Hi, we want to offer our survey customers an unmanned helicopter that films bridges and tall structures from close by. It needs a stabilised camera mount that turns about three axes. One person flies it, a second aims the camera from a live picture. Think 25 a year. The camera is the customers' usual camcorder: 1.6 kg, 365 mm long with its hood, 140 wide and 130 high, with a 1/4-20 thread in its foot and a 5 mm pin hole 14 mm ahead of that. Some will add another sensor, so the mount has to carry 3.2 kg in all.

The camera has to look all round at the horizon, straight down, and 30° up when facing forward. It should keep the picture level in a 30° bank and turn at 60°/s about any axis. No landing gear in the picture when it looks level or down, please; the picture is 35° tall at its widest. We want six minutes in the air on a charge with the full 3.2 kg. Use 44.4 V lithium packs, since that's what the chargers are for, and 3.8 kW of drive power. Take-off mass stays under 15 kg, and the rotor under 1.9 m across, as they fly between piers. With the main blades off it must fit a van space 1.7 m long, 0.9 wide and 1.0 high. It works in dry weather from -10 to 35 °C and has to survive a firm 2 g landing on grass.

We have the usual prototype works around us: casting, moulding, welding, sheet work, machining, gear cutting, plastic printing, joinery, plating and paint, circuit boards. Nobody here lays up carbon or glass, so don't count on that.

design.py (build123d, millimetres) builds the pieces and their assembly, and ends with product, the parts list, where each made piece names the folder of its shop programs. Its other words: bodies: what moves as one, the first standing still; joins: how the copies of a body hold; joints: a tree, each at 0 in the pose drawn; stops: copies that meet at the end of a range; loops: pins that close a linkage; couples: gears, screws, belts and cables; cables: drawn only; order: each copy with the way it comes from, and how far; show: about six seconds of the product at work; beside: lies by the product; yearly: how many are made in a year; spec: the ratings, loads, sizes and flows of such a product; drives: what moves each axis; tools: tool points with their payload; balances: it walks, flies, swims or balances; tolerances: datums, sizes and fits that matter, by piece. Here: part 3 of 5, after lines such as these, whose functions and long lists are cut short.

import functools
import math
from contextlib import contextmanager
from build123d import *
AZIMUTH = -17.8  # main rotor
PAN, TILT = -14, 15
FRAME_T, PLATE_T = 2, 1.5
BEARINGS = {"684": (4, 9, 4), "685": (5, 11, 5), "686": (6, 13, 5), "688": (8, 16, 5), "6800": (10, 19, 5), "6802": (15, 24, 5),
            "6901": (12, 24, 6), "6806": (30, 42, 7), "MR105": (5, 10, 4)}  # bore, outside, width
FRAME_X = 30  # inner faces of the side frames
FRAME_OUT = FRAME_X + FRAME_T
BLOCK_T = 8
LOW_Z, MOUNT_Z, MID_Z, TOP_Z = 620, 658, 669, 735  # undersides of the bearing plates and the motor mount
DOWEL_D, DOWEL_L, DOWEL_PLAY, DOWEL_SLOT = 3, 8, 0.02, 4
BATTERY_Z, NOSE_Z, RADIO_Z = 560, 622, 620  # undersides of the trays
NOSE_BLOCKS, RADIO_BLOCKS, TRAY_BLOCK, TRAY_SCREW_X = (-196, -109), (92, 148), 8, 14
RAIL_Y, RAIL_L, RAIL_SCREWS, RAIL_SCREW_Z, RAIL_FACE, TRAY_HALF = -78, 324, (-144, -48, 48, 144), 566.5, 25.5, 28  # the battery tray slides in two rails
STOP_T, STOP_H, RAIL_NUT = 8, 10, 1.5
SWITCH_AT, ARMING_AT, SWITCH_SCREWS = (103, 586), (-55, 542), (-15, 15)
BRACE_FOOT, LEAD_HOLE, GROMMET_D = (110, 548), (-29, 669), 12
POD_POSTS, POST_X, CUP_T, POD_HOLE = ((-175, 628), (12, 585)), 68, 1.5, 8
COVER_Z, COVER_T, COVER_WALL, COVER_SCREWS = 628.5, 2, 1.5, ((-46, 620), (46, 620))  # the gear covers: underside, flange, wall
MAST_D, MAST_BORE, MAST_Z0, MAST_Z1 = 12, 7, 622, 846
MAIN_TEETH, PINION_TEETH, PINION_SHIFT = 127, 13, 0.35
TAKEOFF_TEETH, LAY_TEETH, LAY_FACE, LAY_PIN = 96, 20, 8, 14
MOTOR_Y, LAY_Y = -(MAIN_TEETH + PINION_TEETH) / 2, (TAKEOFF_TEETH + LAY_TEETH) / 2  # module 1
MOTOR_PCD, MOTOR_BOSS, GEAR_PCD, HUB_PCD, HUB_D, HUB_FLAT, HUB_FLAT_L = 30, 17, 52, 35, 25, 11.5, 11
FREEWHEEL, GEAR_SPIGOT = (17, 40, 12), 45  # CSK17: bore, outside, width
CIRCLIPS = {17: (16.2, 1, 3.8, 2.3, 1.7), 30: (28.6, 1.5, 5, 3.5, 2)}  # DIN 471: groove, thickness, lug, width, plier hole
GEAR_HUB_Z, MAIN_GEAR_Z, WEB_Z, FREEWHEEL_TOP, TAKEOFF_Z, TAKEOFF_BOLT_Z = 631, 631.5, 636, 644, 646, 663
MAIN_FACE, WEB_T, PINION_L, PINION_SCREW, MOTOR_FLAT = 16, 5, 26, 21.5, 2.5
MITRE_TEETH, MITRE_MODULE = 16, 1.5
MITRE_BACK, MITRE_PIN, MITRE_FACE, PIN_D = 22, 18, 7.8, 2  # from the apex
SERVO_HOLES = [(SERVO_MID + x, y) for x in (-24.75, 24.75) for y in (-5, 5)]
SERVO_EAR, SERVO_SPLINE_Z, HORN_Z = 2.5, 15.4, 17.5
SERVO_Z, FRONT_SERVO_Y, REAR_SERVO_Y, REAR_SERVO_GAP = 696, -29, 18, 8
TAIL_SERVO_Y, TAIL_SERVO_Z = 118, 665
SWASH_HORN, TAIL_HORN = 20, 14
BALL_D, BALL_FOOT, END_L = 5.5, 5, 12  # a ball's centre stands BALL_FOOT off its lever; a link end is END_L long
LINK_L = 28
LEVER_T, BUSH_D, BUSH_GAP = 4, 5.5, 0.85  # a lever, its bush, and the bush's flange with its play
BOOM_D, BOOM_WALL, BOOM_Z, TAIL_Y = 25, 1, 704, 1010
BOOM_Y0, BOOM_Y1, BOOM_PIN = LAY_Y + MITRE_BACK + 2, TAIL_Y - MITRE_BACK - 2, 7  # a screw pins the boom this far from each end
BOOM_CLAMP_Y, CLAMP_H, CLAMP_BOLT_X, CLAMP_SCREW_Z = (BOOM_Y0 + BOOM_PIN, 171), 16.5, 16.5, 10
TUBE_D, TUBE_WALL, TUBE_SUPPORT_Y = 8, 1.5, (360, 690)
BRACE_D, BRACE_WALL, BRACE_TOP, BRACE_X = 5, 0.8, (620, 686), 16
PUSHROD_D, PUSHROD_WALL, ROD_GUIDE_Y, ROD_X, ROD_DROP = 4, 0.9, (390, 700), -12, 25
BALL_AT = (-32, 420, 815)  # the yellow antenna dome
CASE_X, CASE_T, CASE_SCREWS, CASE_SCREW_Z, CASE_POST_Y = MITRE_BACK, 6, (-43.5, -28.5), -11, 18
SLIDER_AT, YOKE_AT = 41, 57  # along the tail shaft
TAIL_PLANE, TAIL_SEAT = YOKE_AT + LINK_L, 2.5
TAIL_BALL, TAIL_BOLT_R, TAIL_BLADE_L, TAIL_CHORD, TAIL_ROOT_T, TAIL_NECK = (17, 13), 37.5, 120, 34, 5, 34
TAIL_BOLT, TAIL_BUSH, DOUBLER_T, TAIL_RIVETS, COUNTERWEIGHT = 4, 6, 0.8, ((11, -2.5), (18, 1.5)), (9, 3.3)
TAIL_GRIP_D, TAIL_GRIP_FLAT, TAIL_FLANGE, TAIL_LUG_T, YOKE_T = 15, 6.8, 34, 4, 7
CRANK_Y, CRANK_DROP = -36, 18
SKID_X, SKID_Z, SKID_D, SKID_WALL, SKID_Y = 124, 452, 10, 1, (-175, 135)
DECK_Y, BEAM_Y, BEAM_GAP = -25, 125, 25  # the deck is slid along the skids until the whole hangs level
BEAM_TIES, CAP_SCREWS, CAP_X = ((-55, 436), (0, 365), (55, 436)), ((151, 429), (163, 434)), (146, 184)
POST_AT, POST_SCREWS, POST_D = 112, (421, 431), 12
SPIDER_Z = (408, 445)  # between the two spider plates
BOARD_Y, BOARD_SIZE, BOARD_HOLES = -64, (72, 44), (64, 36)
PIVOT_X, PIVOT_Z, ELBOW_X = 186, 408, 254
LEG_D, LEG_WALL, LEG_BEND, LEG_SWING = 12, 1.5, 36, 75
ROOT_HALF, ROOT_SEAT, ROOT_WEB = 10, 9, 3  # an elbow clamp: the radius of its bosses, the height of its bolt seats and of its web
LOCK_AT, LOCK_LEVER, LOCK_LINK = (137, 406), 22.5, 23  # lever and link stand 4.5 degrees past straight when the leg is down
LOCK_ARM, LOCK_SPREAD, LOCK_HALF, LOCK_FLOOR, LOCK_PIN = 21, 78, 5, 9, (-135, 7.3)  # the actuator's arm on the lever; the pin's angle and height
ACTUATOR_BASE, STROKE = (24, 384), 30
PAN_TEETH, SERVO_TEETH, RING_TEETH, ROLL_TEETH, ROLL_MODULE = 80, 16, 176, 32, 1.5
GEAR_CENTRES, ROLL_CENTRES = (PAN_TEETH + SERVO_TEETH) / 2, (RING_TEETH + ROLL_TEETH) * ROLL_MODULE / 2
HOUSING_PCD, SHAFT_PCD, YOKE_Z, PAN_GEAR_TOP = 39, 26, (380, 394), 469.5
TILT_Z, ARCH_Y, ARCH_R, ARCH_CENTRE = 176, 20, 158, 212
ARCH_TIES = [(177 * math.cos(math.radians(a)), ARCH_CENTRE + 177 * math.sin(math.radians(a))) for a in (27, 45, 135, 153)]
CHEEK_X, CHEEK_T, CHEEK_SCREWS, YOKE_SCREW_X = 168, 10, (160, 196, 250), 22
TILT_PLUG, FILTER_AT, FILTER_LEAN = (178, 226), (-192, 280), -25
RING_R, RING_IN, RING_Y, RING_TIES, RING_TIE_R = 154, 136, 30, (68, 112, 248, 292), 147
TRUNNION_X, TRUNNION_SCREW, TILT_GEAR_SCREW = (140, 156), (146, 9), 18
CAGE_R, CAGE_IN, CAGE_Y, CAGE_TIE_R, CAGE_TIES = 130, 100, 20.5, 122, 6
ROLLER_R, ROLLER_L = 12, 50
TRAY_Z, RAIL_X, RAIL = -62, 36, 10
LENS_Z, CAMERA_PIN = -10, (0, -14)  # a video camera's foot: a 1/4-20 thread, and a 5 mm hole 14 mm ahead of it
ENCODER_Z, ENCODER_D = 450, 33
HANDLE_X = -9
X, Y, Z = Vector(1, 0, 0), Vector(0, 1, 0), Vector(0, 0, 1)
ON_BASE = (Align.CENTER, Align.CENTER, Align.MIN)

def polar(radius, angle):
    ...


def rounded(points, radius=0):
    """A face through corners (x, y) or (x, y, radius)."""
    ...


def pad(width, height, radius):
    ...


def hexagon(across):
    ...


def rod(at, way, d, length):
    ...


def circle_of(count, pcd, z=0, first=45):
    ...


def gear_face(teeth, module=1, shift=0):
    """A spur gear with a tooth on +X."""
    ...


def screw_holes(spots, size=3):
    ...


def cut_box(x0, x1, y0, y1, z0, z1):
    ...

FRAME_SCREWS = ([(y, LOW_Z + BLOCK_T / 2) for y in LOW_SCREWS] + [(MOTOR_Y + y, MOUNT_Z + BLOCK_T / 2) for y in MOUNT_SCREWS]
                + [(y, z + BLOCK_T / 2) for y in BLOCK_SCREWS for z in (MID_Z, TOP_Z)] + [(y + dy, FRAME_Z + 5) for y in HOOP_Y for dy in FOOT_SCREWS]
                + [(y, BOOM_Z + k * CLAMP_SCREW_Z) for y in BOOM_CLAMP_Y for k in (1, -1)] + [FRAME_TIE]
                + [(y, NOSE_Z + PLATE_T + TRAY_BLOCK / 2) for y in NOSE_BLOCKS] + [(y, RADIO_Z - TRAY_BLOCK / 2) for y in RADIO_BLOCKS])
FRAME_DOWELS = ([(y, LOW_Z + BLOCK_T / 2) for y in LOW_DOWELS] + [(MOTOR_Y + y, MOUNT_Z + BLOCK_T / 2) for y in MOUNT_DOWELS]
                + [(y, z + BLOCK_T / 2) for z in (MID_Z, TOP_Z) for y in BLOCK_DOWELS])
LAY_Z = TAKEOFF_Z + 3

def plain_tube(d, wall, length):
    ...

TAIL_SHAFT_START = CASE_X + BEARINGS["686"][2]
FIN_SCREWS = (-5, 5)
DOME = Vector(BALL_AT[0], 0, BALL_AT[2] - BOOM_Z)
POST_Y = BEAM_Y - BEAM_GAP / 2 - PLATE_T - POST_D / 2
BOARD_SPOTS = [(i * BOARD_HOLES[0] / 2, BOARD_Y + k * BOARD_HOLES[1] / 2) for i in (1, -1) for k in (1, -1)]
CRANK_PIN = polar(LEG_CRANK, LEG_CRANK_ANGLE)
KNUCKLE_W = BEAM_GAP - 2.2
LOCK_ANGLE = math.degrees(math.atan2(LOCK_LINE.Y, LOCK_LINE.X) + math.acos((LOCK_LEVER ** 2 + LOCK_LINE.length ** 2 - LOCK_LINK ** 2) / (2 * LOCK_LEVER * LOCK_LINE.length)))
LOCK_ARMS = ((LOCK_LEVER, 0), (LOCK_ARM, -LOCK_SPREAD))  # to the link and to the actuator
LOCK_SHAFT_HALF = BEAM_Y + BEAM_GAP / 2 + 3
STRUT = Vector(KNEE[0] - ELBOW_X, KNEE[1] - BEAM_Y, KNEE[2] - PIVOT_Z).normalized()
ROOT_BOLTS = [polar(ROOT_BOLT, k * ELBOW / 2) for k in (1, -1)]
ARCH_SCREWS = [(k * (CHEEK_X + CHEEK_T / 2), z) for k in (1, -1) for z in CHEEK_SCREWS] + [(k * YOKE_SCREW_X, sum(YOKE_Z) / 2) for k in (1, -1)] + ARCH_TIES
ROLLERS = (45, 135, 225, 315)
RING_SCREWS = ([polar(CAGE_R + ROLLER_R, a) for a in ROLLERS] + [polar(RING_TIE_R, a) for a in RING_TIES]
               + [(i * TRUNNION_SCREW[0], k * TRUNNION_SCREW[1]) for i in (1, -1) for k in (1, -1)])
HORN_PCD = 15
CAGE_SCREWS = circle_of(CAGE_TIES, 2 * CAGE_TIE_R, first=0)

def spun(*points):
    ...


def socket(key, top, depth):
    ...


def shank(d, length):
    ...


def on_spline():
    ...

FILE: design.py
def make_servo_arm():
    with BuildPart() as arm:
        on_spline()
        extrude(Pos(0, 0, HORN_Z - 4) * rounded([(3.5, -4), (SWASH_HORN + 3, -3, 2.9), (SWASH_HORN + 3, 3, 2.9), (3.5, 4)]), 4)
        add([rod((x, 0, HORN_Z), -Z, 2, 4) for x in (SWASH_HORN, TAIL_HORN)], mode=Mode.SUBTRACT)
    return arm.part


def make_servo_disc():
    with BuildPart() as disc:
        on_spline()
        spun((5, HORN_Z - 4), (11, HORN_Z - 4), (11, HORN_Z), (5, HORN_Z))
        add([rod(p, -Z, 3, 4) for p in circle_of(4, HORN_PCD, HORN_Z)], mode=Mode.SUBTRACT)
    return disc.part


def make_servo_pinion():
    with BuildPart() as pinion:
        on_spline()
        extrude(Pos(0, 0, 16.5) * Face(gear_face(SERVO_TEETH).outer_wire(), [Wire.make_circle(3.2)]), 8, dir=Z)
    return pinion.part


ACTUATOR_L = (Vector(LOCK_AT) + Vector(*polar(LOCK_ARM, LOCK_ANGLE - LOCK_SPREAD)) - Vector(ACTUATOR_BASE)).length  # run out, with the leg down


def make_actuator_body():
    """From its rear eye along X."""
    with BuildPart() as body:
        Cylinder(5, 8.8)
        with Locations((4, 0, 0)):
            Box(8, 8, 8.8)
        extrude(Plane.YZ.offset(7) * Pos(9, 0) * pad(34, 20, 6), 16)
        add(rod((23, 17, 0), X, 16, 38))
        extrude(Plane.YZ.offset(23) * pad(13, 13, 2), ACTUATOR_L - STROKE - 42)
        add([rod((0, 0, -5), Z, 4.1, 10), rod((12, 0, 0), X, 8.1, ACTUATOR_L)], mode=Mode.SUBTRACT)
    return body.part


def make_actuator_rod():
    with BuildPart() as bar:
        add(rod((12 + STROKE, 0, 0), X, 8, ACTUATOR_L - STROKE - 28))
        extrude(Pos(ACTUATOR_L - 7, 0) * pad(22, 8, 4), 3, both=True)
        add(rod((ACTUATOR_L, 0, -4), Z, 4.05, 8), mode=Mode.SUBTRACT)
    return bar.part


def make_block(x, y, z, edge=2):
    with BuildPart() as block:
        extrude(pad(x, y, edge), z)
    return block.part


def make_speed_controller():
    with BuildPart() as unit:
        add(make_block(50, 72, 26))
        with Locations((0, 0, 26)), GridLocations(5, 1, 9, 1):
            Box(2.5, 56, 14, mode=Mode.SUBTRACT)
    return unit.part


def make_strap(width, high, band=20):
    with BuildPart() as strap:
        with BuildSketch(Plane.XZ):
            RectangleRounded(width + 2, high + 2, 1)
            Rectangle(width, high, mode=Mode.SUBTRACT)
        extrude(amount=band / 2, both=True)
    return strap.part


def make_antenna_dome():
    with BuildPart() as dome:
        Sphere(20)
        add(Solid.make_cone(3.3, 3.05, 9, Plane((0, 0, -21))), mode=Mode.SUBTRACT)
    return dome.part


def make_carrier_receiver():
    with BuildPart() as unit:
        add(make_block(28, 36, 11))
        add([rod((-8, 12, 11), Z, 7, 30), rod((-8, 12, 41), Z, 4, 16)])
    return unit.part


def make_aerial_elbow():
    """A right-angled SMA plug: it stands on the transmitter, and takes the aerial along Z."""
    with BuildPart() as elbow:
        extrude(pad(9, 9, 1), 9)
        extrude(Plane.XZ.offset(4.5) * Pos(0, 4.5) * hexagon(8), 5)
    return elbow.part


def make_video_aerial():
    with BuildPart() as aerial:
        spun((0, 0), (4.5, 0), (4.5, 14), (4, 15), (2.8, 80, 2), (0, 80))
    return aerial.part


def make_spirit_level():
    with BuildPart() as level:
        add(make_block(22, 22, 22, 3))
        add([rod((-12, 0, 16), X, 7, 24), rod((0, -12, 6.5), Y, 7, 24)], mode=Mode.SUBTRACT)  # its two vials
    return level.part


def soft_box(y, half, z0, z1, radius, x=0):
    return (Plane.XZ.offset(-y) * Pos(x, (z0 + z1) / 2) * pad(2 * half, z1 - z0, radius)).wire()


CAMERA_BASE = TRAY_Z + FRAME_T
HOOD = (-128, -226)


def make_camcorder():
    z = LENS_Z
    with BuildPart() as camera:
        add(Solid.make_loft([soft_box(118, 44, z - 36, z + 40, 22), soft_box(98, 60, z - 46, z + 54, 28), soft_box(-30, 60, z - 46, z + 54, 28),
                             soft_box(-70, 46, z - 42, z + 44, 34), soft_box(HOOD[0], 40, z - 38, z + 38, 34)], ruled=True))
        extrude(Pos(0, 10, CAMERA_BASE) * pad(56, 110, 8), 6)
        extrude(Plane.YZ.offset(HANDLE_X - 14) * rounded([(-118, z + 34), (-118, z + 58, 6), (-84, z + 80, 12), (70, z + 80, 14), (96, z + 50), (70, z + 50), (58, z + 64, 6), (-46, z + 64, 6), (-56, z + 40)]), 28)  # handle
        add(Solid.make_loft([soft_box(70, 5, z - 26, z + 30, 4, -62), soft_box(50, 10, z - 34, z + 40, 8, -64), soft_box(-20, 10, z - 34, z + 40, 8, -64), soft_box(-44, 5, z - 26, z + 30, 4, -54)], ruled=True))  # hand grip
        add(rod((0, 118, z + 16), Y, 34, 18))  # eyepiece
        extrude(Plane.YZ.offset(59) * Pos(18, z + 4) * pad(88, 42, 5), 3.5)  # the screen's door
        for y in range(70, 95, 6):  # vents
            cut_box(58, 61, y, y + 2.5, z - 12, z + 20)
        add([rod((0, 0, CAMERA_BASE), Z, 6.35, 7), rod((*CAMERA_PIN, CAMERA_BASE), Z, 5, 5.5), rod((0, HOOD[0], z), Y, 58, 3)], mode=Mode.SUBTRACT)
    return camera.part


def make_lens_glass():
    with BuildPart() as glass:
        Cylinder(29, 2, align=ON_BASE)
    return glass.part


def make_lens_hood():
    z = LENS_Z
    with BuildPart() as hood:
        for wall, mode in ((0, Mode.ADD), (2.5, Mode.SUBTRACT)):
            add(Solid.make_loft([soft_box(HOOD[0], 40 - 3 * wall, z - 38 + 3 * wall, z + 38 - 3 * wall, 34 - 3 * wall), soft_box(HOOD[0] - 40, 52 - wall, z - 37 + wall, z + 36 - wall, 26 - wall),
                                 soft_box(HOOD[1], 62 - wall, z - 34 + wall, z + 29 - wall, 16 - wall)], ruled=True), mode=mode)
        front = Plane.XZ.offset(-HOOD[1]) * Pos(0, z - 2.5)
        extrude(front * Face(pad(126, 65, 17).outer_wire(), [pad(117, 56, 12.5).outer_wire()]), -4)  # rim
        extrude(front * Pos(0, 0.7, -20) * Face(pad(114.5, 63.5, 18.5).outer_wire(), [pad(88, 36, 4).outer_wire()]), -1.5)  # baffle
    return hood.part


def make_pilot_camera():
    with BuildPart() as unit:
        add(make_block(36, 30, 26, 3))
        add([rod((0, 0, 26), Z, 16, 6), rod((0, 0, 32), Z, 24, 10)])
        add(rod((0, 0, 40), Z, 16, 2), mode=Mode.SUBTRACT)
    return unit.part


def make_camera_screw():
    with BuildPart() as screw:
        spun(*shank(6.35, 7.5), (9, 0), (9, 4.5), (8.5, 5), (0, 5))
        socket(4, 5, 3)
    return screw.part


def make_panel_unit():
    """A switch or an arming socket with its plug, on a flange; the body goes through the frame."""
    with BuildPart() as unit:
        with BuildSketch():
            RectangleRounded(14, 38, 4)
            screw_holes([(0, z) for z in SWITCH_SCREWS])
        extrude(amount=2)
        extrude(Pos(0, 0, -12) * pad(11, 21, 2), 24)
    return unit.part


# ---------------------------------------------------------------- places, in the order of assembly
# Cap and shoulder screws are of class 12.9. Every metal thread that has no lock nut is set with thread locker; the thumb screws have a nylon patch instead.

O = Location()
places, body_of, steps = {}, {}, [[]]
joins, joints, loops, couples, drives, stops = [], [], [], [], [], []


def spot(frame, point):
    return (frame * Pos(point)).position


def aim(frame, way):
    return (spot(frame, way) - frame.position).normalized()


def on(frame, point, z=Z, x=None):
    return frame * Plane(Vector(point), x_dir=x, z_dir=z).location


def up(place, z):
    return place * Pos(0, 0, z)


def over(place):
    return place * Rot(180, 0, 0)


def numbers(vector):
    return [round(v, 5) for v in vector]


def copies(piece, shape):
    return [place * shape for place in places[piece]]


def copy(piece, place, body, **joined):
    places.setdefault(piece, []).append(place)
    name = f"{piece}-{len(places[piece])}"
    body_of[name] = body
    joins.extend([name, other, how] for how, other in joined.items())
    return name


def put(names, way, travel):
    steps[-1].append({"put": names, "from": numbers(Vector(way).normalized()), "travel": travel} if steps[-1] else {"put": names})


def fit(piece, place, body, side=Z, travel=30, **joined):
    """A copy and its step; it comes from that side of itself."""
    name = copy(piece, place, body, **joined)
    put([name], aim(place, side), travel)
    return name


@contextmanager
def group(name, way, travel):
    steps.append([])
    yield
    inner, first = steps.pop(), not steps[-1]
    steps[-1].append({"group": name, "steps": inner})
    steps[-1].append({"put": ["@" + name]} if first else {"put": ["@" + name], "from": numbers(Vector(way).normalized()), "travel": travel})


def screws(size, length, frame, spots, way, body, kind="Cap screw"):
    """Their heads bear at the spots, on the side of way."""
    names = [copy(f"{kind} M{size}x{length}", on(frame, p, way), body) for p in spots]
    put(names, aim(frame, way), length + 2)
    return names


def bolts(size, length, grip, frame, spots, way, body, kind="Cap screw"):
    screws(size, length, frame, spots, way, body, kind)
    put([copy(f"Lock nut M{size}", on(frame, Vector(p) - way * grip, -way), body) for p in spots], aim(frame, -way), length - grip + 1)


def cross_pin(place, hub, shaft_name):
    """Along the place's X, through a hub of 16 mm."""
    pin = fit("Spring pin", on(place, (8, 0, 0), -X), body_of[hub], -Z, 18, press=shaft_name)
    joins.append([pin, hub, "press"])


def set_screw(size, length, frame, way, z, shaft_d, body):
    screws(size, length, frame, [way * (shaft_d / 2 + length) + Z * z], way, body, "Set screw")


def bearing(size, place, housing, body, travel=10):
    """Pressed into a seat whose mouth is the place and opens toward its Z. Gives the inner ring, which slides on its shaft between shoulders, collars and gears."""
    place = up(place, -BEARINGS[size][2])
    pair = [copy(f"Bearing {size} outer", place, body_of[housing], press=housing), copy(f"Bearing {size} inner", place, body)]
    put(pair, aim(place, Z), travel)
    return pair[1]


def glued(shaft_name, ring):
    joins.append([ring, shaft_name, "glue"])


def joint(name, kind, parent, place, span=None, axis=Z, body=None, **more):
    joints.append({"name": name, "type": kind, "on": parent, "moves": body or name, "at": numbers(place.position), "axis": numbers(aim(place, axis)), **({"range": span} if span else {}), **more})


def pivot(name, piece, place, face, parent, span, side=Z):
    """A lever on a flanged bush; face is where its shoulder screw seats."""
    with group(name, aim(face, Z), 8):
        lever = fit(piece, place, name)
        fit("Lever bush", over(up(face, BUSH_GAP)), name, Z, 6, press=lever)
    fit("Shoulder screw", face, parent, Z, 12)
    joint(name, "hinge", parent, face, span)
    return lever


def meshed(gear, teeth, place, its_teeth):
    """The place, turned so that its teeth fall between the gear's."""
    seen = lambda a, b: math.degrees(math.atan2(*list((a.inverse() * b).position)[1::-1]))
    late = math.remainder(-seen(gear, place), 360 / teeth) * teeth / its_teeth
    gap = seen(place, gear) - late * aim(gear, Z).dot(aim(place, Z))
    return place * Rot(0, 0, math.remainder(gap + 180 / its_teeth, 360 / its_teeth))


def link_end(ball, toward, body, ball_body):
    along = (toward - ball.position).normalized()
    place = Plane(ball.position, x_dir=along, z_dir=along.cross(aim(ball, Z)).cross(along)).location
    put([copy("Link end", place, body), copy("Link ball", ball, ball_body)], -along, 9)


def ball_screw(ball, body):
    screws(2, 12, ball, [Z * 3], Z, body)


def pushrod(name, a, body_a, b, body_b, way=None, pinned=False):
    """Two ball links on a stud; a and b are the balls, with Z away from their levers."""
    along, length = (b.position - a.position).normalized(), round((b.position - a.position).length - 13)
    with group(name, way or aim(a, Z) + aim(b, Z), 12):
        fit(f"Stud M2x{length}", on(O, (a.position + b.position + along * length) / 2, along), name)
        link_end(a, b.position, name, body_a)
        link_end(b, a.position, name, body_b)
    ball_screw(a, body_a)
    if not pinned:
        ball_screw(b, body_b)
    linked(name, a, body_a, b, body_b)


def linked(name, a, body_a, b, body_b):
    joint(name, "ball", body_a, on(O, a.position, b.position - a.position), [-40, 40])
    loops.append({"type": "ball", "between": [name, body_b], "at": numbers(b.position), "axis": numbers(aim(b, Z))})


def drive_link(name, face, parent, ball, ball_body, swing=45):
    eye = spot(face, Z * (BUSH_GAP + LEVER_T / 2))
    place = Plane(eye, x_dir=ball.position - eye, z_dir=aim(face, Z)).location
    pivot(name, "Drive link", place, face, parent, [-swing, swing])
    fit("Stud M2x12", on(place, X * (LINK_L - END_L + 6), X), name, Z, 8)
    link_end(ball, eye, name, ball_body)
    loops.append({"type": "ball", "between": [name, ball_body], "at": numbers(ball.position), "axis": numbers(aim(ball, Z))})


def servo(kind, place, parent, body, side):
    pair = [copy(f"{kind} case", place, parent), copy(f"{kind} output", place, body)]
    put(pair, aim(place, side), 32)
    return pair


def horn(piece, place, output):
    name = fit(piece, place, body_of[output], Z, 8, press=output)  # it sits on the spline
    screws(3, 8, place, [Z * HORN_Z], Z, body_of[output])
    return name


def ears(z):
    return [(x, y, z) for x, y in SERVO_HOLES]


def solve(gap):
    """The angle near 0 at which gap is 0."""
    angle = 0
    for _ in range(8):
        angle -= gap(angle) * 0.01 / (gap(angle + 0.01) - gap(angle))
    return angle


def geared(follower, driver, ratio, wheel, pinion):
    couples.append({"follows": follower, "drive": driver, "ratio": ratio, "between": [wheel, pinion]})


DECK = Pos(0, DECK_Y, 0)
YOKE = DECK * Rot(0, 0, PAN)
RINGS = YOKE * Pos(0, 0, TILT_Z) * Rot(TILT, 0, 0)
ROTOR = Rot(0, 0, AZIMUTH)

TAIL = on(O, (0, TAIL_Y, BOOM_Z), -X, Y)
SIDES, ENDS = {1: "right", -1: "left"}, {-1: "front", 1: "rear"}  # as seen from ahead
SERVO_PEAK, SERVO_SPEED = 2, 375  # N m, degrees a second
SWASH_PEAK = 3


def camera_drive(name, pair, ratio):
    drives.append({"joint": name, "by": pair, "rated": round(0.3 * SERVO_PEAK * ratio, 1), "peak": 0.9 * SERVO_PEAK * ratio, "speed": round(SERVO_SPEED / ratio), "brake": False})


def build_beam(s):
    """Gives the lock lever of each side."""
    mid, half, levers = s * BEAM_Y, BEAM_GAP / 2, {}
    inner, outer, way = mid - s * (half + PLATE_T), mid + s * (half + PLATE_T), Y * s
    ties = [*BEAM_TIES, *((k * x, z) for x, z in CAP_SCREWS for k in SIDES)]

    def bushed_plate(y, face):
        plate = fit("Beam plate", on(DECK, (0, y, 0), way, -X * s), "frame")
        put([copy("Lock bush", on(DECK, (k * LOCK_AT[0], mid - face * s * half, LOCK_AT[1]), face * way), "frame", press=plate) for k in SIDES], face * way, 5)

    bushed_plate(inner, 1)
    caps = {k: copy("Beam cap", on(DECK, (k * LOCK_AT[0], mid, LOCK_AT[1]), -k * Y, k * X), "frame") for k in SIDES}
    put([copy("Standoff M3x25", on(DECK, (x, mid - s * half, z), way), "frame") for x, z in BEAM_TIES] + list(caps.values()), way, 10)
    screws(3, 8, DECK, [(x, inner, z) for x, z in ties], -way, "frame", "Button screw")
    for k, side in SIDES.items():
        leg, lock, link, case, ram = (f"{side} {name}" for name in ("leg", "lock", f"{ENDS[s]} link", "actuator", "ram"))
        sideways = lambda x, z: on(DECK, (k * x, mid, z), -k * Y, k * X)
        at, hinge, base = sideways(PIVOT_X, PIVOT_Z), sideways(*LOCK_AT) * Rot(0, 0, LOCK_ANGLE), sideways(*ACTUATOR_BASE)
        crank, knee, eye = at * Pos(CRANK_PIN), *(hinge * Pos(polar(*arm)) for arm in LOCK_ARMS)
        toward = lambda a, b: on(O, a.position, -k * Y, b.position - a.position)
        fit("Leg pivot", on(DECK, (k * PIVOT_X, mid - s * half, PIVOT_Z), way), "frame")
        screws(4, 8, DECK, [(k * PIVOT_X, inner, PIVOT_Z)], -way, "frame", "Button screw")
        if s < 0:
            fit("Spacer M4x8", on(O, base.position - way * half, way), "frame")
        with group(f"{side} knuckle {s}", way, 30):
            knuckle = fit("Leg knuckle", at, leg)
            for face in (at, over(at)):
                fit("Pivot bush", up(face, KNUCKLE_W / 2), leg, Z, 10, press=knuckle)
            fit("Leg stub", on(DECK, (k * (PIVOT_X + 6.5), mid, PIVOT_Z), k * X, X.cross(Vector(k * STRUT.X, s * STRUT.Y, STRUT.Z))), leg, Z, 16, press=knuckle)
            fit("Lock link", toward(knee, crank), link, -X, 14)
            fit("Dowel 4x22", up(crank, -11), leg, Z, 24, press=knuckle)
            levers[k] = fit("Lock lever", hinge, lock, -X, 14)
            fit("Dowel 4x22", up(knee, -11), lock, Z, 24, press=levers[k])
            if s < 0:
                pair = [copy("Actuator body", toward(base, eye), case), copy("Actuator rod", toward(base, eye), ram)]
                put(pair, base.position - eye.position, 24)
                fit("Dowel 4x22", up(eye, -11), lock, Z, 24, press=levers[k])
        if s < 0:
            fit("Spacer M4x8", on(O, base.position + way * (half - 8), way), "frame")
            joint(leg, "hinge", "frame", at, [-1, LEG_SWING + 1], lifted=True)
            joint(lock, "hinge", "frame", hinge, [-92, 0], lifted=True)
            joint(case, "hinge", "frame", base, [-10, 10])
            joint(ram, "slide", case, toward(base, eye) * Pos(ACTUATOR_L / 2, 0, 0), [-STROKE, 0], X, lifted=True)
            loops.append({"between": [ram, lock], "at": numbers(eye.position), "axis": [0, 1, 0]})
            drives.append({"joint": ram, "by": pair, "rated": 200, "peak": 300, "speed": 5, "brake": False})
        joint(link, "hinge", lock, knee, [-1, 118])
        loops.append({"between": [link, leg], "at": numbers(crank.position), "axis": [0, 1, 0]})
        stops.append({"joint": lock, "at": 0, "between": [levers[k], caps[k]]})
    with group(f"outer plate {s}", way, 10):
        bushed_plate(outer - s * PLATE_T, -1)
    screws(3, 8, DECK, [(x, outer, z) for x, z in ties], way, "frame", "Button screw")
    screws(4, 8, DECK, [(k * PIVOT_X, outer, PIVOT_Z) for k in SIDES], way, "frame", "Button screw")
    if s < 0:
        bolts(4, 35, BEAM_GAP + 2 * PLATE_T, DECK, [(k * ACTUATOR_BASE[0], outer, ACTUATOR_BASE[1]) for k in SIDES], way, "frame")
    for k in SIDES:
        fit("Saddle", on(DECK, (k * SKID_X, mid, SKID_Z), -k * Y, k * X), "frame", Y, 40)
        fit("Corner post", on(DECK, (k * POST_AT, inner - s * POST_D, sum(SPIDER_Z) / 2), way, -X * s), "frame", -Z)
        screws(3, 35, DECK, [(k * POST_AT, outer, z) for z in POST_SCREWS], way, "frame", "Button screw")
    return levers


def build_deck():
    low, high = SPIDER_Z
    housing = fit("Pan housing", up(DECK, low), "frame")
    for mouth in (over(up(DECK, low)), up(DECK, high)):
        bearing("6802", mouth, housing, "pan")
    fit("Spider plate", up(DECK, low - FRAME_T), "frame", -Z)
    screws(3, 8, DECK, circle_of(4, HOUSING_PCD, low - FRAME_T), -Z, "frame", "Button screw")
    put([copy("Spacer M3x5", DECK * Pos(x, y, low), "frame") for x, y in BOARD_SPOTS], Z, 10)
    fit("Carrier board", DECK * Pos(0, BOARD_Y, low + 5), "frame")
    bolts(3, 14, 6.6 + FRAME_T, DECK, [(x, y, low + 6.6) for x, y in BOARD_SPOTS], Z, "frame", "Button screw")
    top = fit("Spider plate", up(DECK, high) * Rot(0, 0, 180), "frame")
    screws(3, 8, DECK, circle_of(4, HOUSING_PCD, high + FRAME_T), Z, "frame", "Button screw")
    fit("Encoder reader", DECK * Pos(ENCODER_D / 2 + 5.5, 0, high + FRAME_T), "frame", glue=top)
    levers = {}
    for s, end in ENDS.items():
        with group(f"{end} beam", s * Y, 30):
            levers[s] = build_beam(s)
    for k, side in SIDES.items():
        middle = on(DECK, (k * LOCK_AT[0], 0, LOCK_AT[1]), -k * Y, k * X) * Rot(0, 0, LOCK_ANGLE + LOCK_PIN[0])
        tube = fit("Lock shaft", up(middle, -LOCK_SHAFT_HALF), f"{side} lock", Z, 2 * LOCK_SHAFT_HALF + 5)
        for s in ENDS:
            cross_pin(up(middle, LOCK_PIN[1] - k * s * BEAM_Y), levers[s][k], tube)
    for z, way in ((low - FRAME_T, -Z), (high + FRAME_T, Z)):
        screws(3, 8, DECK, [(i * POST_AT, k * POST_Y, z) for i in SIDES for k in SIDES], way, "frame", "Button screw")
    fit("Carrier pack", DECK * Pos(-46, 70, high + FRAME_T), "frame", glue=top)  # this and the receiver lift off hook-and-loop tape
    fit("Carrier receiver", DECK * Pos(46, 68, high + FRAME_T), "frame", glue=top)
    for k, side in SIDES.items():
        leg, frame, stubs = f"{side} leg", DECK * Rot(0, 0, 90 - 90 * k), []
        with group(leg, k * X, 40):
            fit("Leg", frame, leg)
            for s in SIDES:
                strut = Vector(STRUT.X, s * STRUT.Y, STRUT.Z)
                elbow = on(frame, (ELBOW_X, s * BEAM_Y, PIVOT_Z), strut.cross(X) * -s, strut - X)
                for face in (elbow, over(elbow)):
                    fit("Root clamp", face, leg, Z, 12)
                spots = sorted(((x, y, ROOT_SEAT) for x, y in ROOT_BOLTS), key=lambda p: -spot(elbow, p[:2]).Z)
                bolts(3, 25, 2 * ROOT_SEAT, elbow, spots[1:], Z, leg, "Button screw")
                stubs.append((elbow, spots[:1]))
        for elbow, spots in stubs:
            bolts(3, 25, 2 * ROOT_SEAT, elbow, spots, Z, leg, "Button screw")


def build_rings():
    flat = lambda y: on(RINGS, (0, y, 0), -Y, X)
    across = lambda spots, y: [(p[0], y, p[1]) for p in spots]
    rails = [(k * RAIL_X, TRAY_Z - RAIL / 2) for k in SIDES]
    fit("Outer ring", flat(RING_Y + PLATE_T), "tilt")

    def roller(angle):
        name, (x, z) = f"roller {angle}", polar(CAGE_R + ROLLER_R, angle)
        at = on(RINGS, (x, 0, z), -Y, X)
        with group(name, aim(RINGS, (x, 0, z)), 30):
            body = fit("Roller", at, name)
            for face in (at, over(at)):
                bearing("685", up(face, ROLLER_L / 2), body, "tilt")
            fit("Roller axle", up(at, -RING_Y), "tilt", Z, 62)
            for face in (at, over(at)):
                fit("Roller spacer", up(face, ROLLER_L / 2), "tilt", Z, 8)
        screws(3, 8, RINGS, [(x, RING_Y + PLATE_T, z)], Y, "tilt", "Button screw")
        joint(name, "hinge", "tilt", at)
        couples.append({"follows": name, "drive": "roll", "between": [body, "Inner ring-1"], "friction": True})

    for angle in ROLLERS[2:]:
        roller(angle)
    with group("inner rings", aim(RINGS, Z), 60):
        fit("Inner ring", flat(CAGE_Y + PLATE_T), "roll")
        put([copy("Standoff M3x30", flat(CAGE_Y) * Pos(p), "roll") for p in CAGE_SCREWS], aim(RINGS, -Y), 10)
        for x, _ in rails:
            fit("Tray rail", on(RINGS, (x, 0, TRAY_Z - RAIL), Z, Y), "roll", -X)
        screws(3, 8, RINGS, across([*CAGE_SCREWS, *rails], CAGE_Y + PLATE_T), Y, "roll", "Button screw")
        gear = fit("Ring gear", flat(CAGE_Y - 30), "roll")
        put([copy("Spacer M3x8", flat(8 - CAGE_Y) * Pos(p), "roll") for p in CAGE_SCREWS], aim(RINGS, -Y), 10)
        fit("Inner ring", flat(-CAGE_Y), "roll")
        screws(3, 20, RINGS, across(CAGE_SCREWS, -CAGE_Y - PLATE_T), -Y, "roll", "Button screw")
        screws(3, 8, RINGS, across(rails, -CAGE_Y - PLATE_T), -Y, "roll", "Button screw")
        with group("camera tray", aim(RINGS, Z), 10):
            plate = fit("Camera tray", up(RINGS, TRAY_Z), "roll")
            fit("Camera pin", RINGS * Pos(*CAMERA_PIN, CAMERA_BASE), "roll", Z, 5)
            screws(3, 6, RINGS, [(*CAMERA_PIN, TRAY_Z)], -Z, "roll", "Button screw")
        screws(3, 8, RINGS, [(i * RAIL_X, k * 6, CAMERA_BASE) for i in SIDES for k in SIDES], Z, "roll", "Button screw")
        fit("Inertial sensor", over(RINGS * Pos(0, 52, TRAY_Z)), "roll", Z, 10, glue=plate)  # thin double-sided tape
    for angle in ROLLERS[:2]:
        roller(angle)
    put([copy("Standoff M3x60", flat(RING_Y) * Pos(polar(RING_TIE_R, a)), "tilt") for a in RING_TIES], aim(RINGS, -Y), 62)
    for k in SIDES:
        block = fit("Trunnion block", on(RINGS, (k * TRUNNION_X[0], 0, 0), k * X, Y), "tilt")
        fit("Tilt stub", on(RINGS, (0, 0, 0), k * X, Y), "tilt", Z, 18, press=block)
    screws(3, 8, RINGS, across(RING_SCREWS[len(ROLLERS):], RING_Y + PLATE_T), Y, "tilt", "Button screw")
    with group("front ring", aim(RINGS, -Y), 30):
        fit("Outer ring", flat(-RING_Y), "tilt")
        at = on(RINGS, (0, -RING_Y - PLATE_T - SERVO_EAR, ROLL_CENTRES), Y, X)
        pair = servo("Camera servo", at, "tilt", "roll servo", -Z)
        bolts(3, 10, SERVO_EAR + PLATE_T, at, ears(0), -Z, "tilt")
        at = meshed(flat(0), RING_TEETH, at, ROLL_TEETH)
        horn("Servo disc", at, pair[1])
        pinion = fit("Roll pinion", up(at, HORN_Z), "roll servo")
        screws(3, 12, at, circle_of(4, HORN_PCD, HORN_Z + 8), Z, "roll servo", "Button screw")
    screws(3, 8, RINGS, across(RING_SCREWS, -RING_Y - PLATE_T), -Y, "tilt", "Button screw")
    joint("roll", "hinge", "tilt", flat(0), [-180, 180])  # the servo's limits end it, before the leads are wound up
    joint("roll servo", "hinge", "tilt", over(at))
    geared("roll servo", "roll", -RING_TEETH / ROLL_TEETH, pinion, gear)
    camera_drive("roll", pair, RING_TEETH / ROLL_TEETH)


def build_gimbal():
    """Each servo knows its angle only within one of its own turns. At switch-on the board takes pan from the encoder on the pan gear, and tilt and roll from the inertial sensor's plumb line."""
    ratio = PAN_TEETH / SERVO_TEETH
    with group("gimbal", -Z, 110):
        build_rings()
        wheel = on(RINGS, (TRUNNION_X[1], 0, 0), X, Y)
        gear = fit("Tilt gear", wheel, "tilt")
        screws(3, 12, wheel, circle_of(2, 2 * TILT_GEAR_SCREW, 6, 0), Z, "tilt", "Button screw")
        for k, side in SIDES.items():
            with group(f"{side} cheek", aim(YOKE, k * X), 20):
                at = on(YOKE, (k * (CHEEK_X + CHEEK_T), 0, TILT_Z), -k * X, -k * Y)
                cheek = fit("Tilt cheek", at, "pan")
                bearing("688", up(at, CHEEK_T), cheek, "tilt")
                if k > 0:
                    at = on(YOKE, (CHEEK_X + CHEEK_T + SERVO_EAR, 0, TILT_Z + GEAR_CENTRES), -X, -Z)
                    pair = servo("Camera servo", at, "pan", "tilt servo", -Z)
                    screws(3, 10, at, ears(0), -Z, "pan")
                    geared("tilt servo", "tilt", -ratio, horn("Servo pinion", meshed(wheel, PAN_TEETH, at, SERVO_TEETH), pair[1]), gear)
                    joint("tilt", "hinge", "pan", on(RINGS, (0, 0, 0), X), [-35 - TILT, 145 - TILT], lifted=True)
                    joint("tilt servo", "hinge", "pan", over(at))
                    camera_drive("tilt", pair, ratio)
                else:
                    at = over(at) * Rot(0, 0, 180) * Pos(0, -12, 0)
                    foot = at * Pos(0, -17, 9) * Rot(0, 0, 90)
                    put([copy("Video transmitter", at, "pan", glue=cheek), copy("Aerial elbow", foot, "pan"), copy("Video aerial", up(foot, 9), "pan")], aim(at, Z), 30)  # double-sided tape
        plates = [on(YOKE, (0, s * ARCH_Y, 0), s * Y, -s * X) for s in SIDES]
        fit("Arch plate", plates[0], "pan", Y, 150)
        put([copy("Standoff M3x40", on(YOKE, (x, -ARCH_Y, z), Y), "pan") for x, z in ARCH_TIES], aim(YOKE, -Y), 10)
        with group("pan shaft", aim(YOKE, -Y), 10):
            fit("Yoke block", on(YOKE, Z * YOKE_Z[0], Z, Y), "pan")
            fit("Pan shaft", YOKE, "pan", -Z, 105)
            screws(3, 12, YOKE, circle_of(4, SHAFT_PCD, YOKE_Z[0] - 3), -Z, "pan")
        screws(3, 6, YOKE, [(x, ARCH_Y + PLATE_T, z) for x, z in ARCH_SCREWS], Y, "pan", "Button screw")
        plate = fit("Arch plate", plates[1], "pan", Y, 150)
        screws(3, 6, YOKE, [(x, -ARCH_Y - PLATE_T, z) for x, z in ARCH_SCREWS], -Y, "pan", "Button screw")
        fit("Tilt plug", on(YOKE, (TILT_PLUG[0], -ARCH_Y - PLATE_T, TILT_PLUG[1]), -Y, X), "pan", glue=plate)  # the socket half is glued; the pair is one piece here
        fit("Video filter", on(YOKE, (FILTER_AT[0], -ARCH_Y - PLATE_T, FILTER_AT[1]), -Y, X) * Rot(0, 0, FILTER_LEAN), "pan", glue=plate)  # double-sided tape
    wheel, at = up(YOKE, SPIDER_Z[1]), on(DECK, (0, GEAR_CENTRES, SPIDER_Z[1] + FRAME_T), Z, -Y)
    pair = servo("Camera servo", at, "frame", "pan servo", Z)
    bolts(3, 10, SERVO_EAR + FRAME_T, at, ears(SERVO_EAR), Z, "frame")
    pinion = horn("Servo pinion", meshed(wheel, PAN_TEETH, at, SERVO_TEETH), pair[1])
    with group("pan gear", Z, 40):
        gear = fit("Pan gear", wheel, "pan")
        fit("Encoder ring", up(YOKE, ENCODER_Z), "pan", -Z, 10, glue=gear)
    fit("Pan nut", up(YOKE, PAN_GEAR_TOP), "pan", Z, 12)
    for way in (X, -Y):
        set_screw(4, 5, wheel, way, 11, 15, "pan")
    geared("pan servo", "pan", -ratio, pinion, gear)
    joint("pan", "hinge", "frame", up(DECK, sum(SPIDER_Z) / 2), [-180, 180])
    joint("pan servo", "hinge", "frame", at)
    camera_drive("pan", pair, ratio)
    with group("camera", aim(RINGS, -Y), 180):
        camera = fit("Camcorder", RINGS, "roll")
        fit("Lens glass", on(RINGS, (0, HOOD[0] + 3, LENS_Z), -Y), "roll", press=camera)
        fit("Lens hood", RINGS, "roll", -Y)
    steps[-1][-1] = {"put": ["@camera"], "path": [numbers(aim(RINGS, Z) * 6), numbers(aim(RINGS, -Y) * 180)]}  # it is let down onto its pin
    fit("Camera screw", over(up(RINGS, TRAY_Z)), "roll", Z, 10)
    # Pilot camera and level sit in the camcorder's shoes
    fit("Pilot camera", on(RINGS, (HANDLE_X, -118, LENS_Z + 54), -Y, X), "roll", glue=camera)
    fit("Spirit level", RINGS * Pos(HANDLE_X, -66, LENS_Z + 80), "roll", glue=camera)


def close_frame(k):
    """A side frame with its posts, rail, switch and two servos; gives the front servo, which goes in from outside, and the ball on the other's arm."""
    with group(f"{SIDES[k]} frame", k * X, 45):
        fit("Side frame", on(O, (FRAME_X if k > 0 else -FRAME_OUT, 0, 0), X, Y), "frame")
        fit("Grommet", on(O, (k * FRAME_X, *LEAD_HOLE), k * X), "frame", Z, 8)
        put([copy("Pod post", on(O, (k * FRAME_OUT, y, z), k * X), "frame") for y, z in POD_POSTS], k * X, 10)
        screws(3, 8, O, [(k * FRAME_X, y, z) for y, z in POD_POSTS], -k * X, "frame", "Button screw")
        fit("Gear cover", on(O, Z * COVER_Z, Z, k * X), "frame", X)
        bolts(3, 10, COVER_T + FRAME_T, O, [(k * (FRAME_OUT + COVER_T), y, z) for y, z in COVER_SCREWS], k * X, "frame", "Button screw")
        with group(f"{SIDES[k]} rail", -k * X, 10):
            fit("Battery rail", on(O, (k * FRAME_X, RAIL_Y, BATTERY_Z), Z, -k * X), "frame")
            put([copy("Nut M3", on(O, (k * (FRAME_X - RAIL_NUT), RAIL_Y + y, RAIL_SCREW_Z), -k * X, Y), "frame") for y in RAIL_SCREWS], -k * X, 6)
        screws(3, 6, O, [(k * FRAME_OUT, RAIL_Y + y, RAIL_SCREW_Z) for y in RAIL_SCREWS], k * X, "frame", "Button screw")
        at = on(O, (FRAME_OUT, *SWITCH_AT), X, Y) if k > 0 else on(O, (-FRAME_OUT, *ARMING_AT), -X, Z)
        fit("Arming socket" if k < 0 else "Radio switch", at, "frame", Z, 16)
        bolts(3, 10, 2 + FRAME_T, at, [(0, z, 2) for z in SWITCH_SCREWS], Z, "frame")
        front = flight_servo(f"{SIDES[k]} servo", "Swash servo", on(O, (k * FRAME_OUT, FRONT_SERVO_Y, SERVO_Z), k * X, -Z), Z, 90 * k, [-35, 35], SWASH_PEAK, 500)
        if k > 0:
            arm, output = flight_servo("rear servo", "Swash servo", on(O, (FRAME_X - REAR_SERVO_GAP, REAR_SERVO_Y, SERVO_Z), -X, -Z), Z, -90, [-35, 35], SWASH_PEAK, 500, REAR_SERVO_GAP)
        else:
            arm, output = flight_servo("tail servo", "Tail servo", on(O, (-FRAME_OUT - SERVO_EAR, TAIL_SERVO_Y, TAIL_SERVO_Z), X, -Y), -Z, -90, [-21, 24], 0.8, 1000)
        horn("Servo arm", arm, output)
    return front, arm * Pos(SWASH_HORN if k > 0 else TAIL_HORN, 0, HORN_Z + BALL_FOOT)


def frame_screws(k, spots):
    screws(3, 8, O, [(k * FRAME_OUT, y, z) for y, z in spots], k * X, "frame")


def tray_screws(ys, z, way):
    screws(3, 8, O, [(k * TRAY_SCREW_X, y, z) for y in ys for k in SIDES], way, "frame", "Button screw")


def frame_dowels(k, z, block):
    put([copy(f"Dowel {DOWEL_D}x{DOWEL_L}", on(O, (k * FRAME_OUT, *p), -k * X), "frame", press=block) for p in FRAME_DOWELS if p[1] == z + BLOCK_T / 2], k * X, 10)


def flight_servo(name, kind, at, side, turn, span, peak, speed, spacers=0):
    """Gives the place of its arm, and its output."""
    if spacers:
        put([copy(f"Spacer M3x{spacers}", at * Pos(p), "frame") for p in ears(-spacers)], aim(at, Z), 10)
    pair = servo(kind, at, "frame", name, side)
    if spacers:
        bolts(3, 20, FRAME_T + spacers + SERVO_EAR, at, ears(-spacers - FRAME_T), -Z, "frame")
    else:
        bolts(3, 10, FRAME_T + SERVO_EAR, at, ears(SERVO_EAR if side == Z else 0), side, "frame")
    arm = at * Rot(0, 0, turn)
    joint(name, "hinge", "frame", up(at, 10), span, Z * math.copysign(1, aim(arm, Y).Z or 1))
    drives.append({"joint": name, "by": pair, "rated": round(peak / 3, 2), "peak": peak, "speed": speed, "brake": False})
    return arm, pair[1]


def build_drive():
    """Gives the layshaft's mitre gear, and the blocks by their heights."""
    blocks = {}

    def fix(z, block):
        blocks[z] = block
        frame_dowels(1, z, block)
        frame_screws(1, [p for p in FRAME_SCREWS if p[1] == z + BLOCK_T / 2])

    with group("lower bearings", -X, 20):
        plate = fit("Lower bearing plate", Pos(0, 0, LOW_Z), "frame")
        bearing("6901", Pos(0, 0, LOW_Z + BLOCK_T), plate, "rotor")
        bearing("686", Pos(0, MOTOR_Y, LOW_Z + BLOCK_T), plate, "motor")
    fix(LOW_Z, plate)
    for z, at in ((MID_Z, on(O, Z * (MID_Z + BLOCK_T), -Z, -X)), (TOP_Z, Pos(0, 0, TOP_Z))):
        with group(f"bearings at {z}", -X, 20):
            plate = fit("Bearing plate", at, "frame")
            bearing("6901", up(at, BLOCK_T), plate, "rotor")
            bearing("686", at * Pos(0, LAY_Y, BLOCK_T), plate, "layshaft")
        fix(z, plate)
    fit("Mast shim", up(ROTOR, LOW_Z + BLOCK_T), "rotor", Z, 5)  # chosen in steps of 0.1 to suit the plates as screwed on
    with group("gears", -X, 130):
        spigot = fit("Take-off hub", up(ROTOR, TAKEOFF_Z), "rotor")
        take_off = fit("Take-off gear", up(ROTOR, TAKEOFF_Z + 4), "rotor")
        screws(3, 10, ROTOR, circle_of(4, HUB_PCD, TAKEOFF_Z + 10), Z, "rotor")
        with group("main gear", -Z, 22):
            hub = fit("Gear hub", up(ROTOR, GEAR_HUB_Z), "rotor")
            # When power fails both rotors run on and the main gear stays behind; the freewheel is drawn locked, as under power
            under = up(ROTOR, FREEWHEEL_TOP - FREEWHEEL[2])
            put([copy("Freewheel", under, "rotor", press=hub), copy("Freewheel inner ring", under, "rotor", press=spigot)], -Z, 16)
            main = fit("Main gear", up(ROTOR, MAIN_GEAR_Z), "rotor")
            screws(3, 10, ROTOR, circle_of(4, GEAR_PCD, WEB_Z + WEB_T), Z, "rotor")
        fit("Circlip 17", up(under, -CIRCLIPS[17][1]), "rotor", -Z, 4, snap=spigot)
    fit("Mast", up(ROTOR, MAST_Z0), "rotor", Z, 130)
    bolts(4, 30, 2 * HUB_FLAT, ROTOR, [(0, -HUB_FLAT, TAKEOFF_BOLT_Z)], -Y, "rotor")
    collar = up(ROTOR, TOP_Z + BLOCK_T)
    fit("Mast collar", collar, "rotor", Z, 105)
    for way in (X, Y):
        set_screw(4, 5, collar, way, 4.5, MAST_D, "rotor")
    with group("motor", Z, 130):
        at = Pos(0, MOTOR_Y, MOUNT_Z + BLOCK_T)
        mount = fit("Motor mount", up(at, -BLOCK_T), "frame")
        wheel = meshed(ROTOR, MAIN_TEETH, Pos(0, MOTOR_Y, MAIN_GEAR_Z - 1), PINION_TEETH)
        motor = [copy("Motor stator", at, "frame"), copy("Motor bell", on(O, at.position, Z, aim(wheel, X)), "motor")]
        put(motor, Z, 46)
        screws(4, 12, at, circle_of(4, MOTOR_PCD, -BLOCK_T), -Z, "frame")
        pinion = fit("Motor pinion", wheel, "motor", -Z, 36)
        set_screw(4, 4, wheel, -X, PINION_SCREW, 2 * MOTOR_FLAT, "motor")
    fix(MOUNT_Z, mount)
    joint("rotor", "hinge", "frame", Pos(0, 0, MID_Z), axis=-Z)  # clockwise from above
    joint("motor", "hinge", "frame", at, axis=-Z)
    geared("motor", "rotor", -MAIN_TEETH / PINION_TEETH, pinion, main)
    drives.append({"joint": "rotor", "by": motor, "rated": 22, "peak": 28, "speed": 9600, "brake": False})  # 400 rpm/V: 95 and 120 A through 9.77:1, before motor and gear losses
    apex = on(O, (0, LAY_Y, BOOM_Z), Z, -X) * Rot(0, 0, 360 / MITRE_TEETH)
    wheel = up(apex, LAY_Z - BOOM_Z)
    fit("Layshaft spacer", Pos(0, LAY_Y, MID_Z + BEARINGS["686"][2]), "layshaft", Z, 6)
    mitre = fit("Mitre gear 6", apex, "layshaft", X, 45)
    pinion = copy("Tail pinion", wheel, "layshaft")
    put([pinion], Y, 30)
    layshaft = fit("Layshaft", wheel, "layshaft", Z, 96)
    cross_pin(up(wheel, LAY_PIN), pinion, layshaft)
    cross_pin(up(apex, -MITRE_PIN), mitre, layshaft)
    joint("layshaft", "hinge", "frame", apex, axis=-Z)
    geared("layshaft", "rotor", -TAKEOFF_TEETH / LAY_TEETH, pinion, take_off)
    return mitre, blocks


def blade_grip(name, piece, at, parent, size, start, web, thrust):
    """A grip with two bearings and a thrust bearing."""
    bore, _, width = BEARINGS[size]
    body = fit(piece, at, name)
    bearing(size, over(up(at, start)), body, parent)
    pair = [copy(f"Thrust {bore} housing washer", up(at, web), name), copy(f"Thrust {bore} shaft washer", up(at, web), parent)]
    put(pair, aim(at, Z), 55)
    fit(f"Grip shim {bore}", up(at, web + thrust), parent, Z, 50)
    bearing(size, up(at, web + thrust + 0.5 + width), body, parent, 50)


def build_tail_rotor():
    apex = on(O, TAIL.position, X, Z)
    with group("rotor side", -X, 10):
        at = on(O, (-CASE_X - CASE_T, TAIL_Y, BOOM_Z), X, Y)
        bearing("686", up(at, CASE_T), fit("Rotor side plate", at, "frame"), "tail rotor")
    crank = Vector(-SLIDER_AT, TAIL_Y + CRANK_Y, BOOM_Z - CRANK_DROP + LEVER_T / 2 + BUSH_GAP)
    fit("Crank bracket", Pos(crank), "frame", -X)
    case = [(TAIL_Y + y, BOOM_Z + CASE_SCREW_Z) for y in CASE_SCREWS]
    screws(3, 16, O, [(-CASE_X - CASE_T - 4, y, z) for y, z in case], -X, "frame")
    mitre = fit("Mitre gear 6", apex, "tail rotor", -Y, 30)
    tail_shaft = fit("Tail shaft", over(up(apex, TAIL_SHAFT_START)), "tail rotor", -Z, 126)
    cross_pin(up(apex, -MITRE_PIN), mitre, tail_shaft)
    fit("Tail post", on(O, (-CASE_X, TAIL_Y + CASE_POST_Y, BOOM_Z), X), "frame")
    screws(3, 14, O, [(-CASE_X - CASE_T, TAIL_Y + CASE_POST_Y, BOOM_Z)], -X, "frame", "Button screw")
    fit("Tail spacer", up(TAIL, -CASE_X), "tail rotor", -Z, 34)
    with group("fin side", X, 10):
        at = on(O, (CASE_X + CASE_T, TAIL_Y, BOOM_Z), -X, Y)
        bearing("686", up(at, CASE_T), fit("Fin side plate", at, "frame"), "tail rotor")
    fit("Vertical fin", on(O, at.position, X, Y), "frame")
    screws(3, 14, O, [(CASE_X + CASE_T + PLATE_T, y, z) for y, z in (*case, (TAIL_Y + CASE_POST_Y, BOOM_Z))], X, "frame", "Button screw")
    sides = [TAIL * Rot(0, 0, 180 * i) for i in (0, 1)]
    balls = [on(side, (*TAIL_BALL, TAIL_PLANE), X) for side in sides]
    pin = on(TAIL, (0, CRANK_DROP, SLIDER_AT), Y)
    with group("pitch slider", -X, 70):
        ring = fit("Pitch ring", up(TAIL, SLIDER_AT), "pitch ring")
        inner = bearing("688", over(up(TAIL, SLIDER_AT - 2.5)), ring, "pitch slider")
        body = fit("Pitch sleeve", TAIL, "pitch slider", -Z, 26, press=inner)
        fit("Pitch yoke", up(TAIL, YOKE_AT), "pitch slider", Z, 20, press=body)
        for i, side in enumerate(sides):
            drive_link(f"tail link {i + 1}", on(side, (TAIL_BALL[0] - LEVER_T / 2 - BUSH_GAP, TAIL_BALL[1], YOKE_AT), X), "pitch slider", balls[i], f"tail blade {i + 1}")
    pivot("bellcrank", "Bellcrank", Pos(crank - Z * (BUSH_GAP + LEVER_T)), on(O, crank, -Z), "frame", [-15, 15])
    fit("Stud M2x12", on(O, pin.position - Y * (END_L - 6), Y), "bellcrank", Z, 8)
    link_end(pin, pin.position - Y, "bellcrank", "pitch ring")
    ball_screw(pin, "pitch ring")
    across = on(TAIL, Z * TAIL_PLANE, X, Z)
    with group("tail hub", -X, 20):
        fit("Tail hub", across, "tail rotor")
        for i, side in enumerate(sides):
            name, at = f"tail blade {i + 1}", on(side, Z * TAIL_PLANE, X, Y)
            with group(name, aim(at, Z), 20):
                blade_grip(name, "Tail grip", at, "tail rotor", "MR105", 8, 16, 4)
            fit("Washer M3", up(at, 24.5), "tail rotor", Z, 22)
            screws(3, 6, at, [Z * 25], Z, "tail rotor")
            root, outside = on(side, (TAIL_BOLT_R, 0, TAIL_PLANE), -Z, X), TAIL_GRIP_FLAT + COUNTERWEIGHT[1]
            with group(f"{name} root", aim(root, X), 16):
                wood = fit("Tail blade", root, name)
                fit("Tail doubler", up(root, TAIL_ROOT_T / 2 - DOUBLER_T), name, Z, 6, glue=wood)
                fit("Tail doubler", up(root, -TAIL_ROOT_T / 2), name, -Z, 6, glue=wood)
                fit("Tail bush", up(root, -TAIL_ROOT_T / 2), name, Z, 8, glue=wood)
                put([copy("Rivet 2x5", root * Pos(*p, TAIL_ROOT_T / 2), name) for p in TAIL_RIVETS], aim(root, Z), 8)
            for face in (root, over(root)):
                fit("Counterweight", up(face, TAIL_GRIP_FLAT), name, Z, 5)
            fit("Tail bolt", up(over(root), outside - 20), name, Z, 30)
            fit("Lock nut M3", up(root, outside), name, Z, 8)
            joint(name, "hinge", "tail rotor", up(at, 16), [-37, 37])
    for way in (Y, -Y):
        set_screw(4, 4, across, way, 0, 2 * TAIL_SEAT, "tail rotor")
    for i, ball in enumerate(balls):
        ball_screw(ball, f"tail blade {i + 1}")
    joint("tail rotor", "hinge", "frame", TAIL)
    joint("pitch slider", "turn-slide", "tail rotor", up(TAIL, YOKE_AT - 8), {"slide": [-8, 8], "turn": [-10, 10]})
    joint("pitch ring", "hinge", "pitch slider", up(TAIL, SLIDER_AT))
    loops.append({"type": "ball", "between": ["bellcrank", "pitch ring"], "at": numbers(pin.position), "axis": [0, 0, 1]})
    return mitre


SERVO_BALL = on(O, (ROD_X, TAIL_SERVO_Y, BOOM_Z - ROD_DROP), X)
CRANK_BALL = on(O, (ROD_X, TAIL_Y + CRANK_Y, BOOM_Z - ROD_DROP), -Z)
PUSHROD_L = TAIL_Y + CRANK_Y - TAIL_SERVO_Y - 2 * END_L


def make_tail_pushrod():
    return plain_tube(PUSHROD_D, PUSHROD_WALL, PUSHROD_L)

def build_boom(lay_mitre):
    axis = lambda y, way=Y: on(O, (0, y, BOOM_Z), way, X)
    with group("boom", Y, 120):
        boom = fit("Boom", axis(BOOM_Y0), "frame")
        fit("Brace clamp", Pos(0, BRACE_TOP[0], BOOM_Z), "frame", Y, 380, clamp=boom)
        fit("Horizontal fin", Pos(0, BRACE_TOP[0], BOOM_Z + 22), "frame")
        put([copy("Tapping screw", Pos(x, BRACE_TOP[0], BOOM_Z + 22 + PLATE_T), "frame") for x in FIN_SCREWS], Z, 10)
        stalk = fit("Antenna stalk", Pos(0, BALL_AT[1], BOOM_Z), "frame", -Y, 355, glue=boom)
        fit("Antenna dome", on(O, BALL_AT, DOME), "frame", glue=stalk)
        for y, side in zip(ROD_GUIDE_Y, (-Y, Y)):
            fit("Rod guide", Pos(0, y, BOOM_Z), "frame", side, 330, glue=boom)
        with group("drive tube", Y, 930):
            tube = fit("Drive tube", axis(LAY_Y + MITRE_FACE) * Rot(0, 0, 180 / MITRE_TEETH), "drive tube")
            for y, side in zip(TUBE_SUPPORT_Y, (-Y, Y)):
                with group(f"support at {y}", side, 330):
                    support = fit("Tube support", axis(y), "frame")
                    glued(tube, bearing("688", over(axis(y)), support, "drive tube"))
                    ring = fit("Support O-ring", axis(y + 7.2), "frame", Z, 8)
                joins.append([ring, boom, "press"])  # squeezed by 12%; it grips by friction and can be pushed out
        mitres = []
        for y, end, way in ((LAY_Y, BOOM_Y0 - 2, Y), (TAIL_Y, BOOM_Y1 + 2, -Y)):
            with group(f"plug at {y}", -way, 30):
                plug = fit("Boom plug", axis(end, way) * Rot(0, 0, 90 - 90 * way.Y), "frame")
                bearing("688", axis(end, -way), plug, "drive tube")
            if y == TAIL_Y:  # the mitre gear would not pass through it
                fit("Tail clamp", axis(BOOM_Y1, -Y), "frame", -Z, 50, clamp=boom)
            apex = axis(y, -way) * Rot(0, 0, 90 - way.Y * 180 / MITRE_TEETH)
            mitres.append(fit("Mitre gear 8", apex, "drive tube", Z, 16))
            cross_pin(up(apex, -MITRE_PIN), mitres[-1], tube)
        screws(3, 8, O, [(0, BOOM_Y1 - BOOM_PIN, BOOM_Z - 15.5)], -Z, "frame")
        screws(3, 16, O, [(8, BOOM_Y1 - 12, BOOM_Z + 18)], X, "frame")
        tail_mitre = build_tail_rotor()
        for y in BOOM_CLAMP_Y:
            halves = [on(O, (0, y + 5, BOOM_Z), -Y, k * X) for k in SIDES]
            for at in halves:
                fit("Boom clamp", at, "frame", Y, 16, clamp=boom)
            for at in halves:
                screws(3, 25, at, [(CLAMP_BOLT_X, CLAMP_H, 5)], Y, "frame")
        screws(3, 10, O, [(0, BOOM_Y0 + BOOM_PIN, BOOM_Z - CLAMP_H)], -Z, "frame")
        tube = fit("Tail pushrod", on(O, SERVO_BALL.position + Y * END_L, Y), "tail rod", -Z, 700)
        for ball, way in ((SERVO_BALL, -Y), (CRANK_BALL, Y)):
            fit("Stud M2x20", on(O, ball.position - way * 6, way), "tail rod", Z, 16, glue=tube)
        link_end(SERVO_BALL, CRANK_BALL.position, "tail rod", "tail servo")
        link_end(CRANK_BALL, SERVO_BALL.position, "tail rod", "bellcrank")
        ball_screw(CRANK_BALL, "bellcrank")
    joint("drive tube", "hinge", "frame", axis(TUBE_SUPPORT_Y[0]))
    geared("drive tube", "layshaft", -1, mitres[0], lay_mitre)
    geared("tail rotor", "drive tube", 1, tail_mitre, mitres[1])
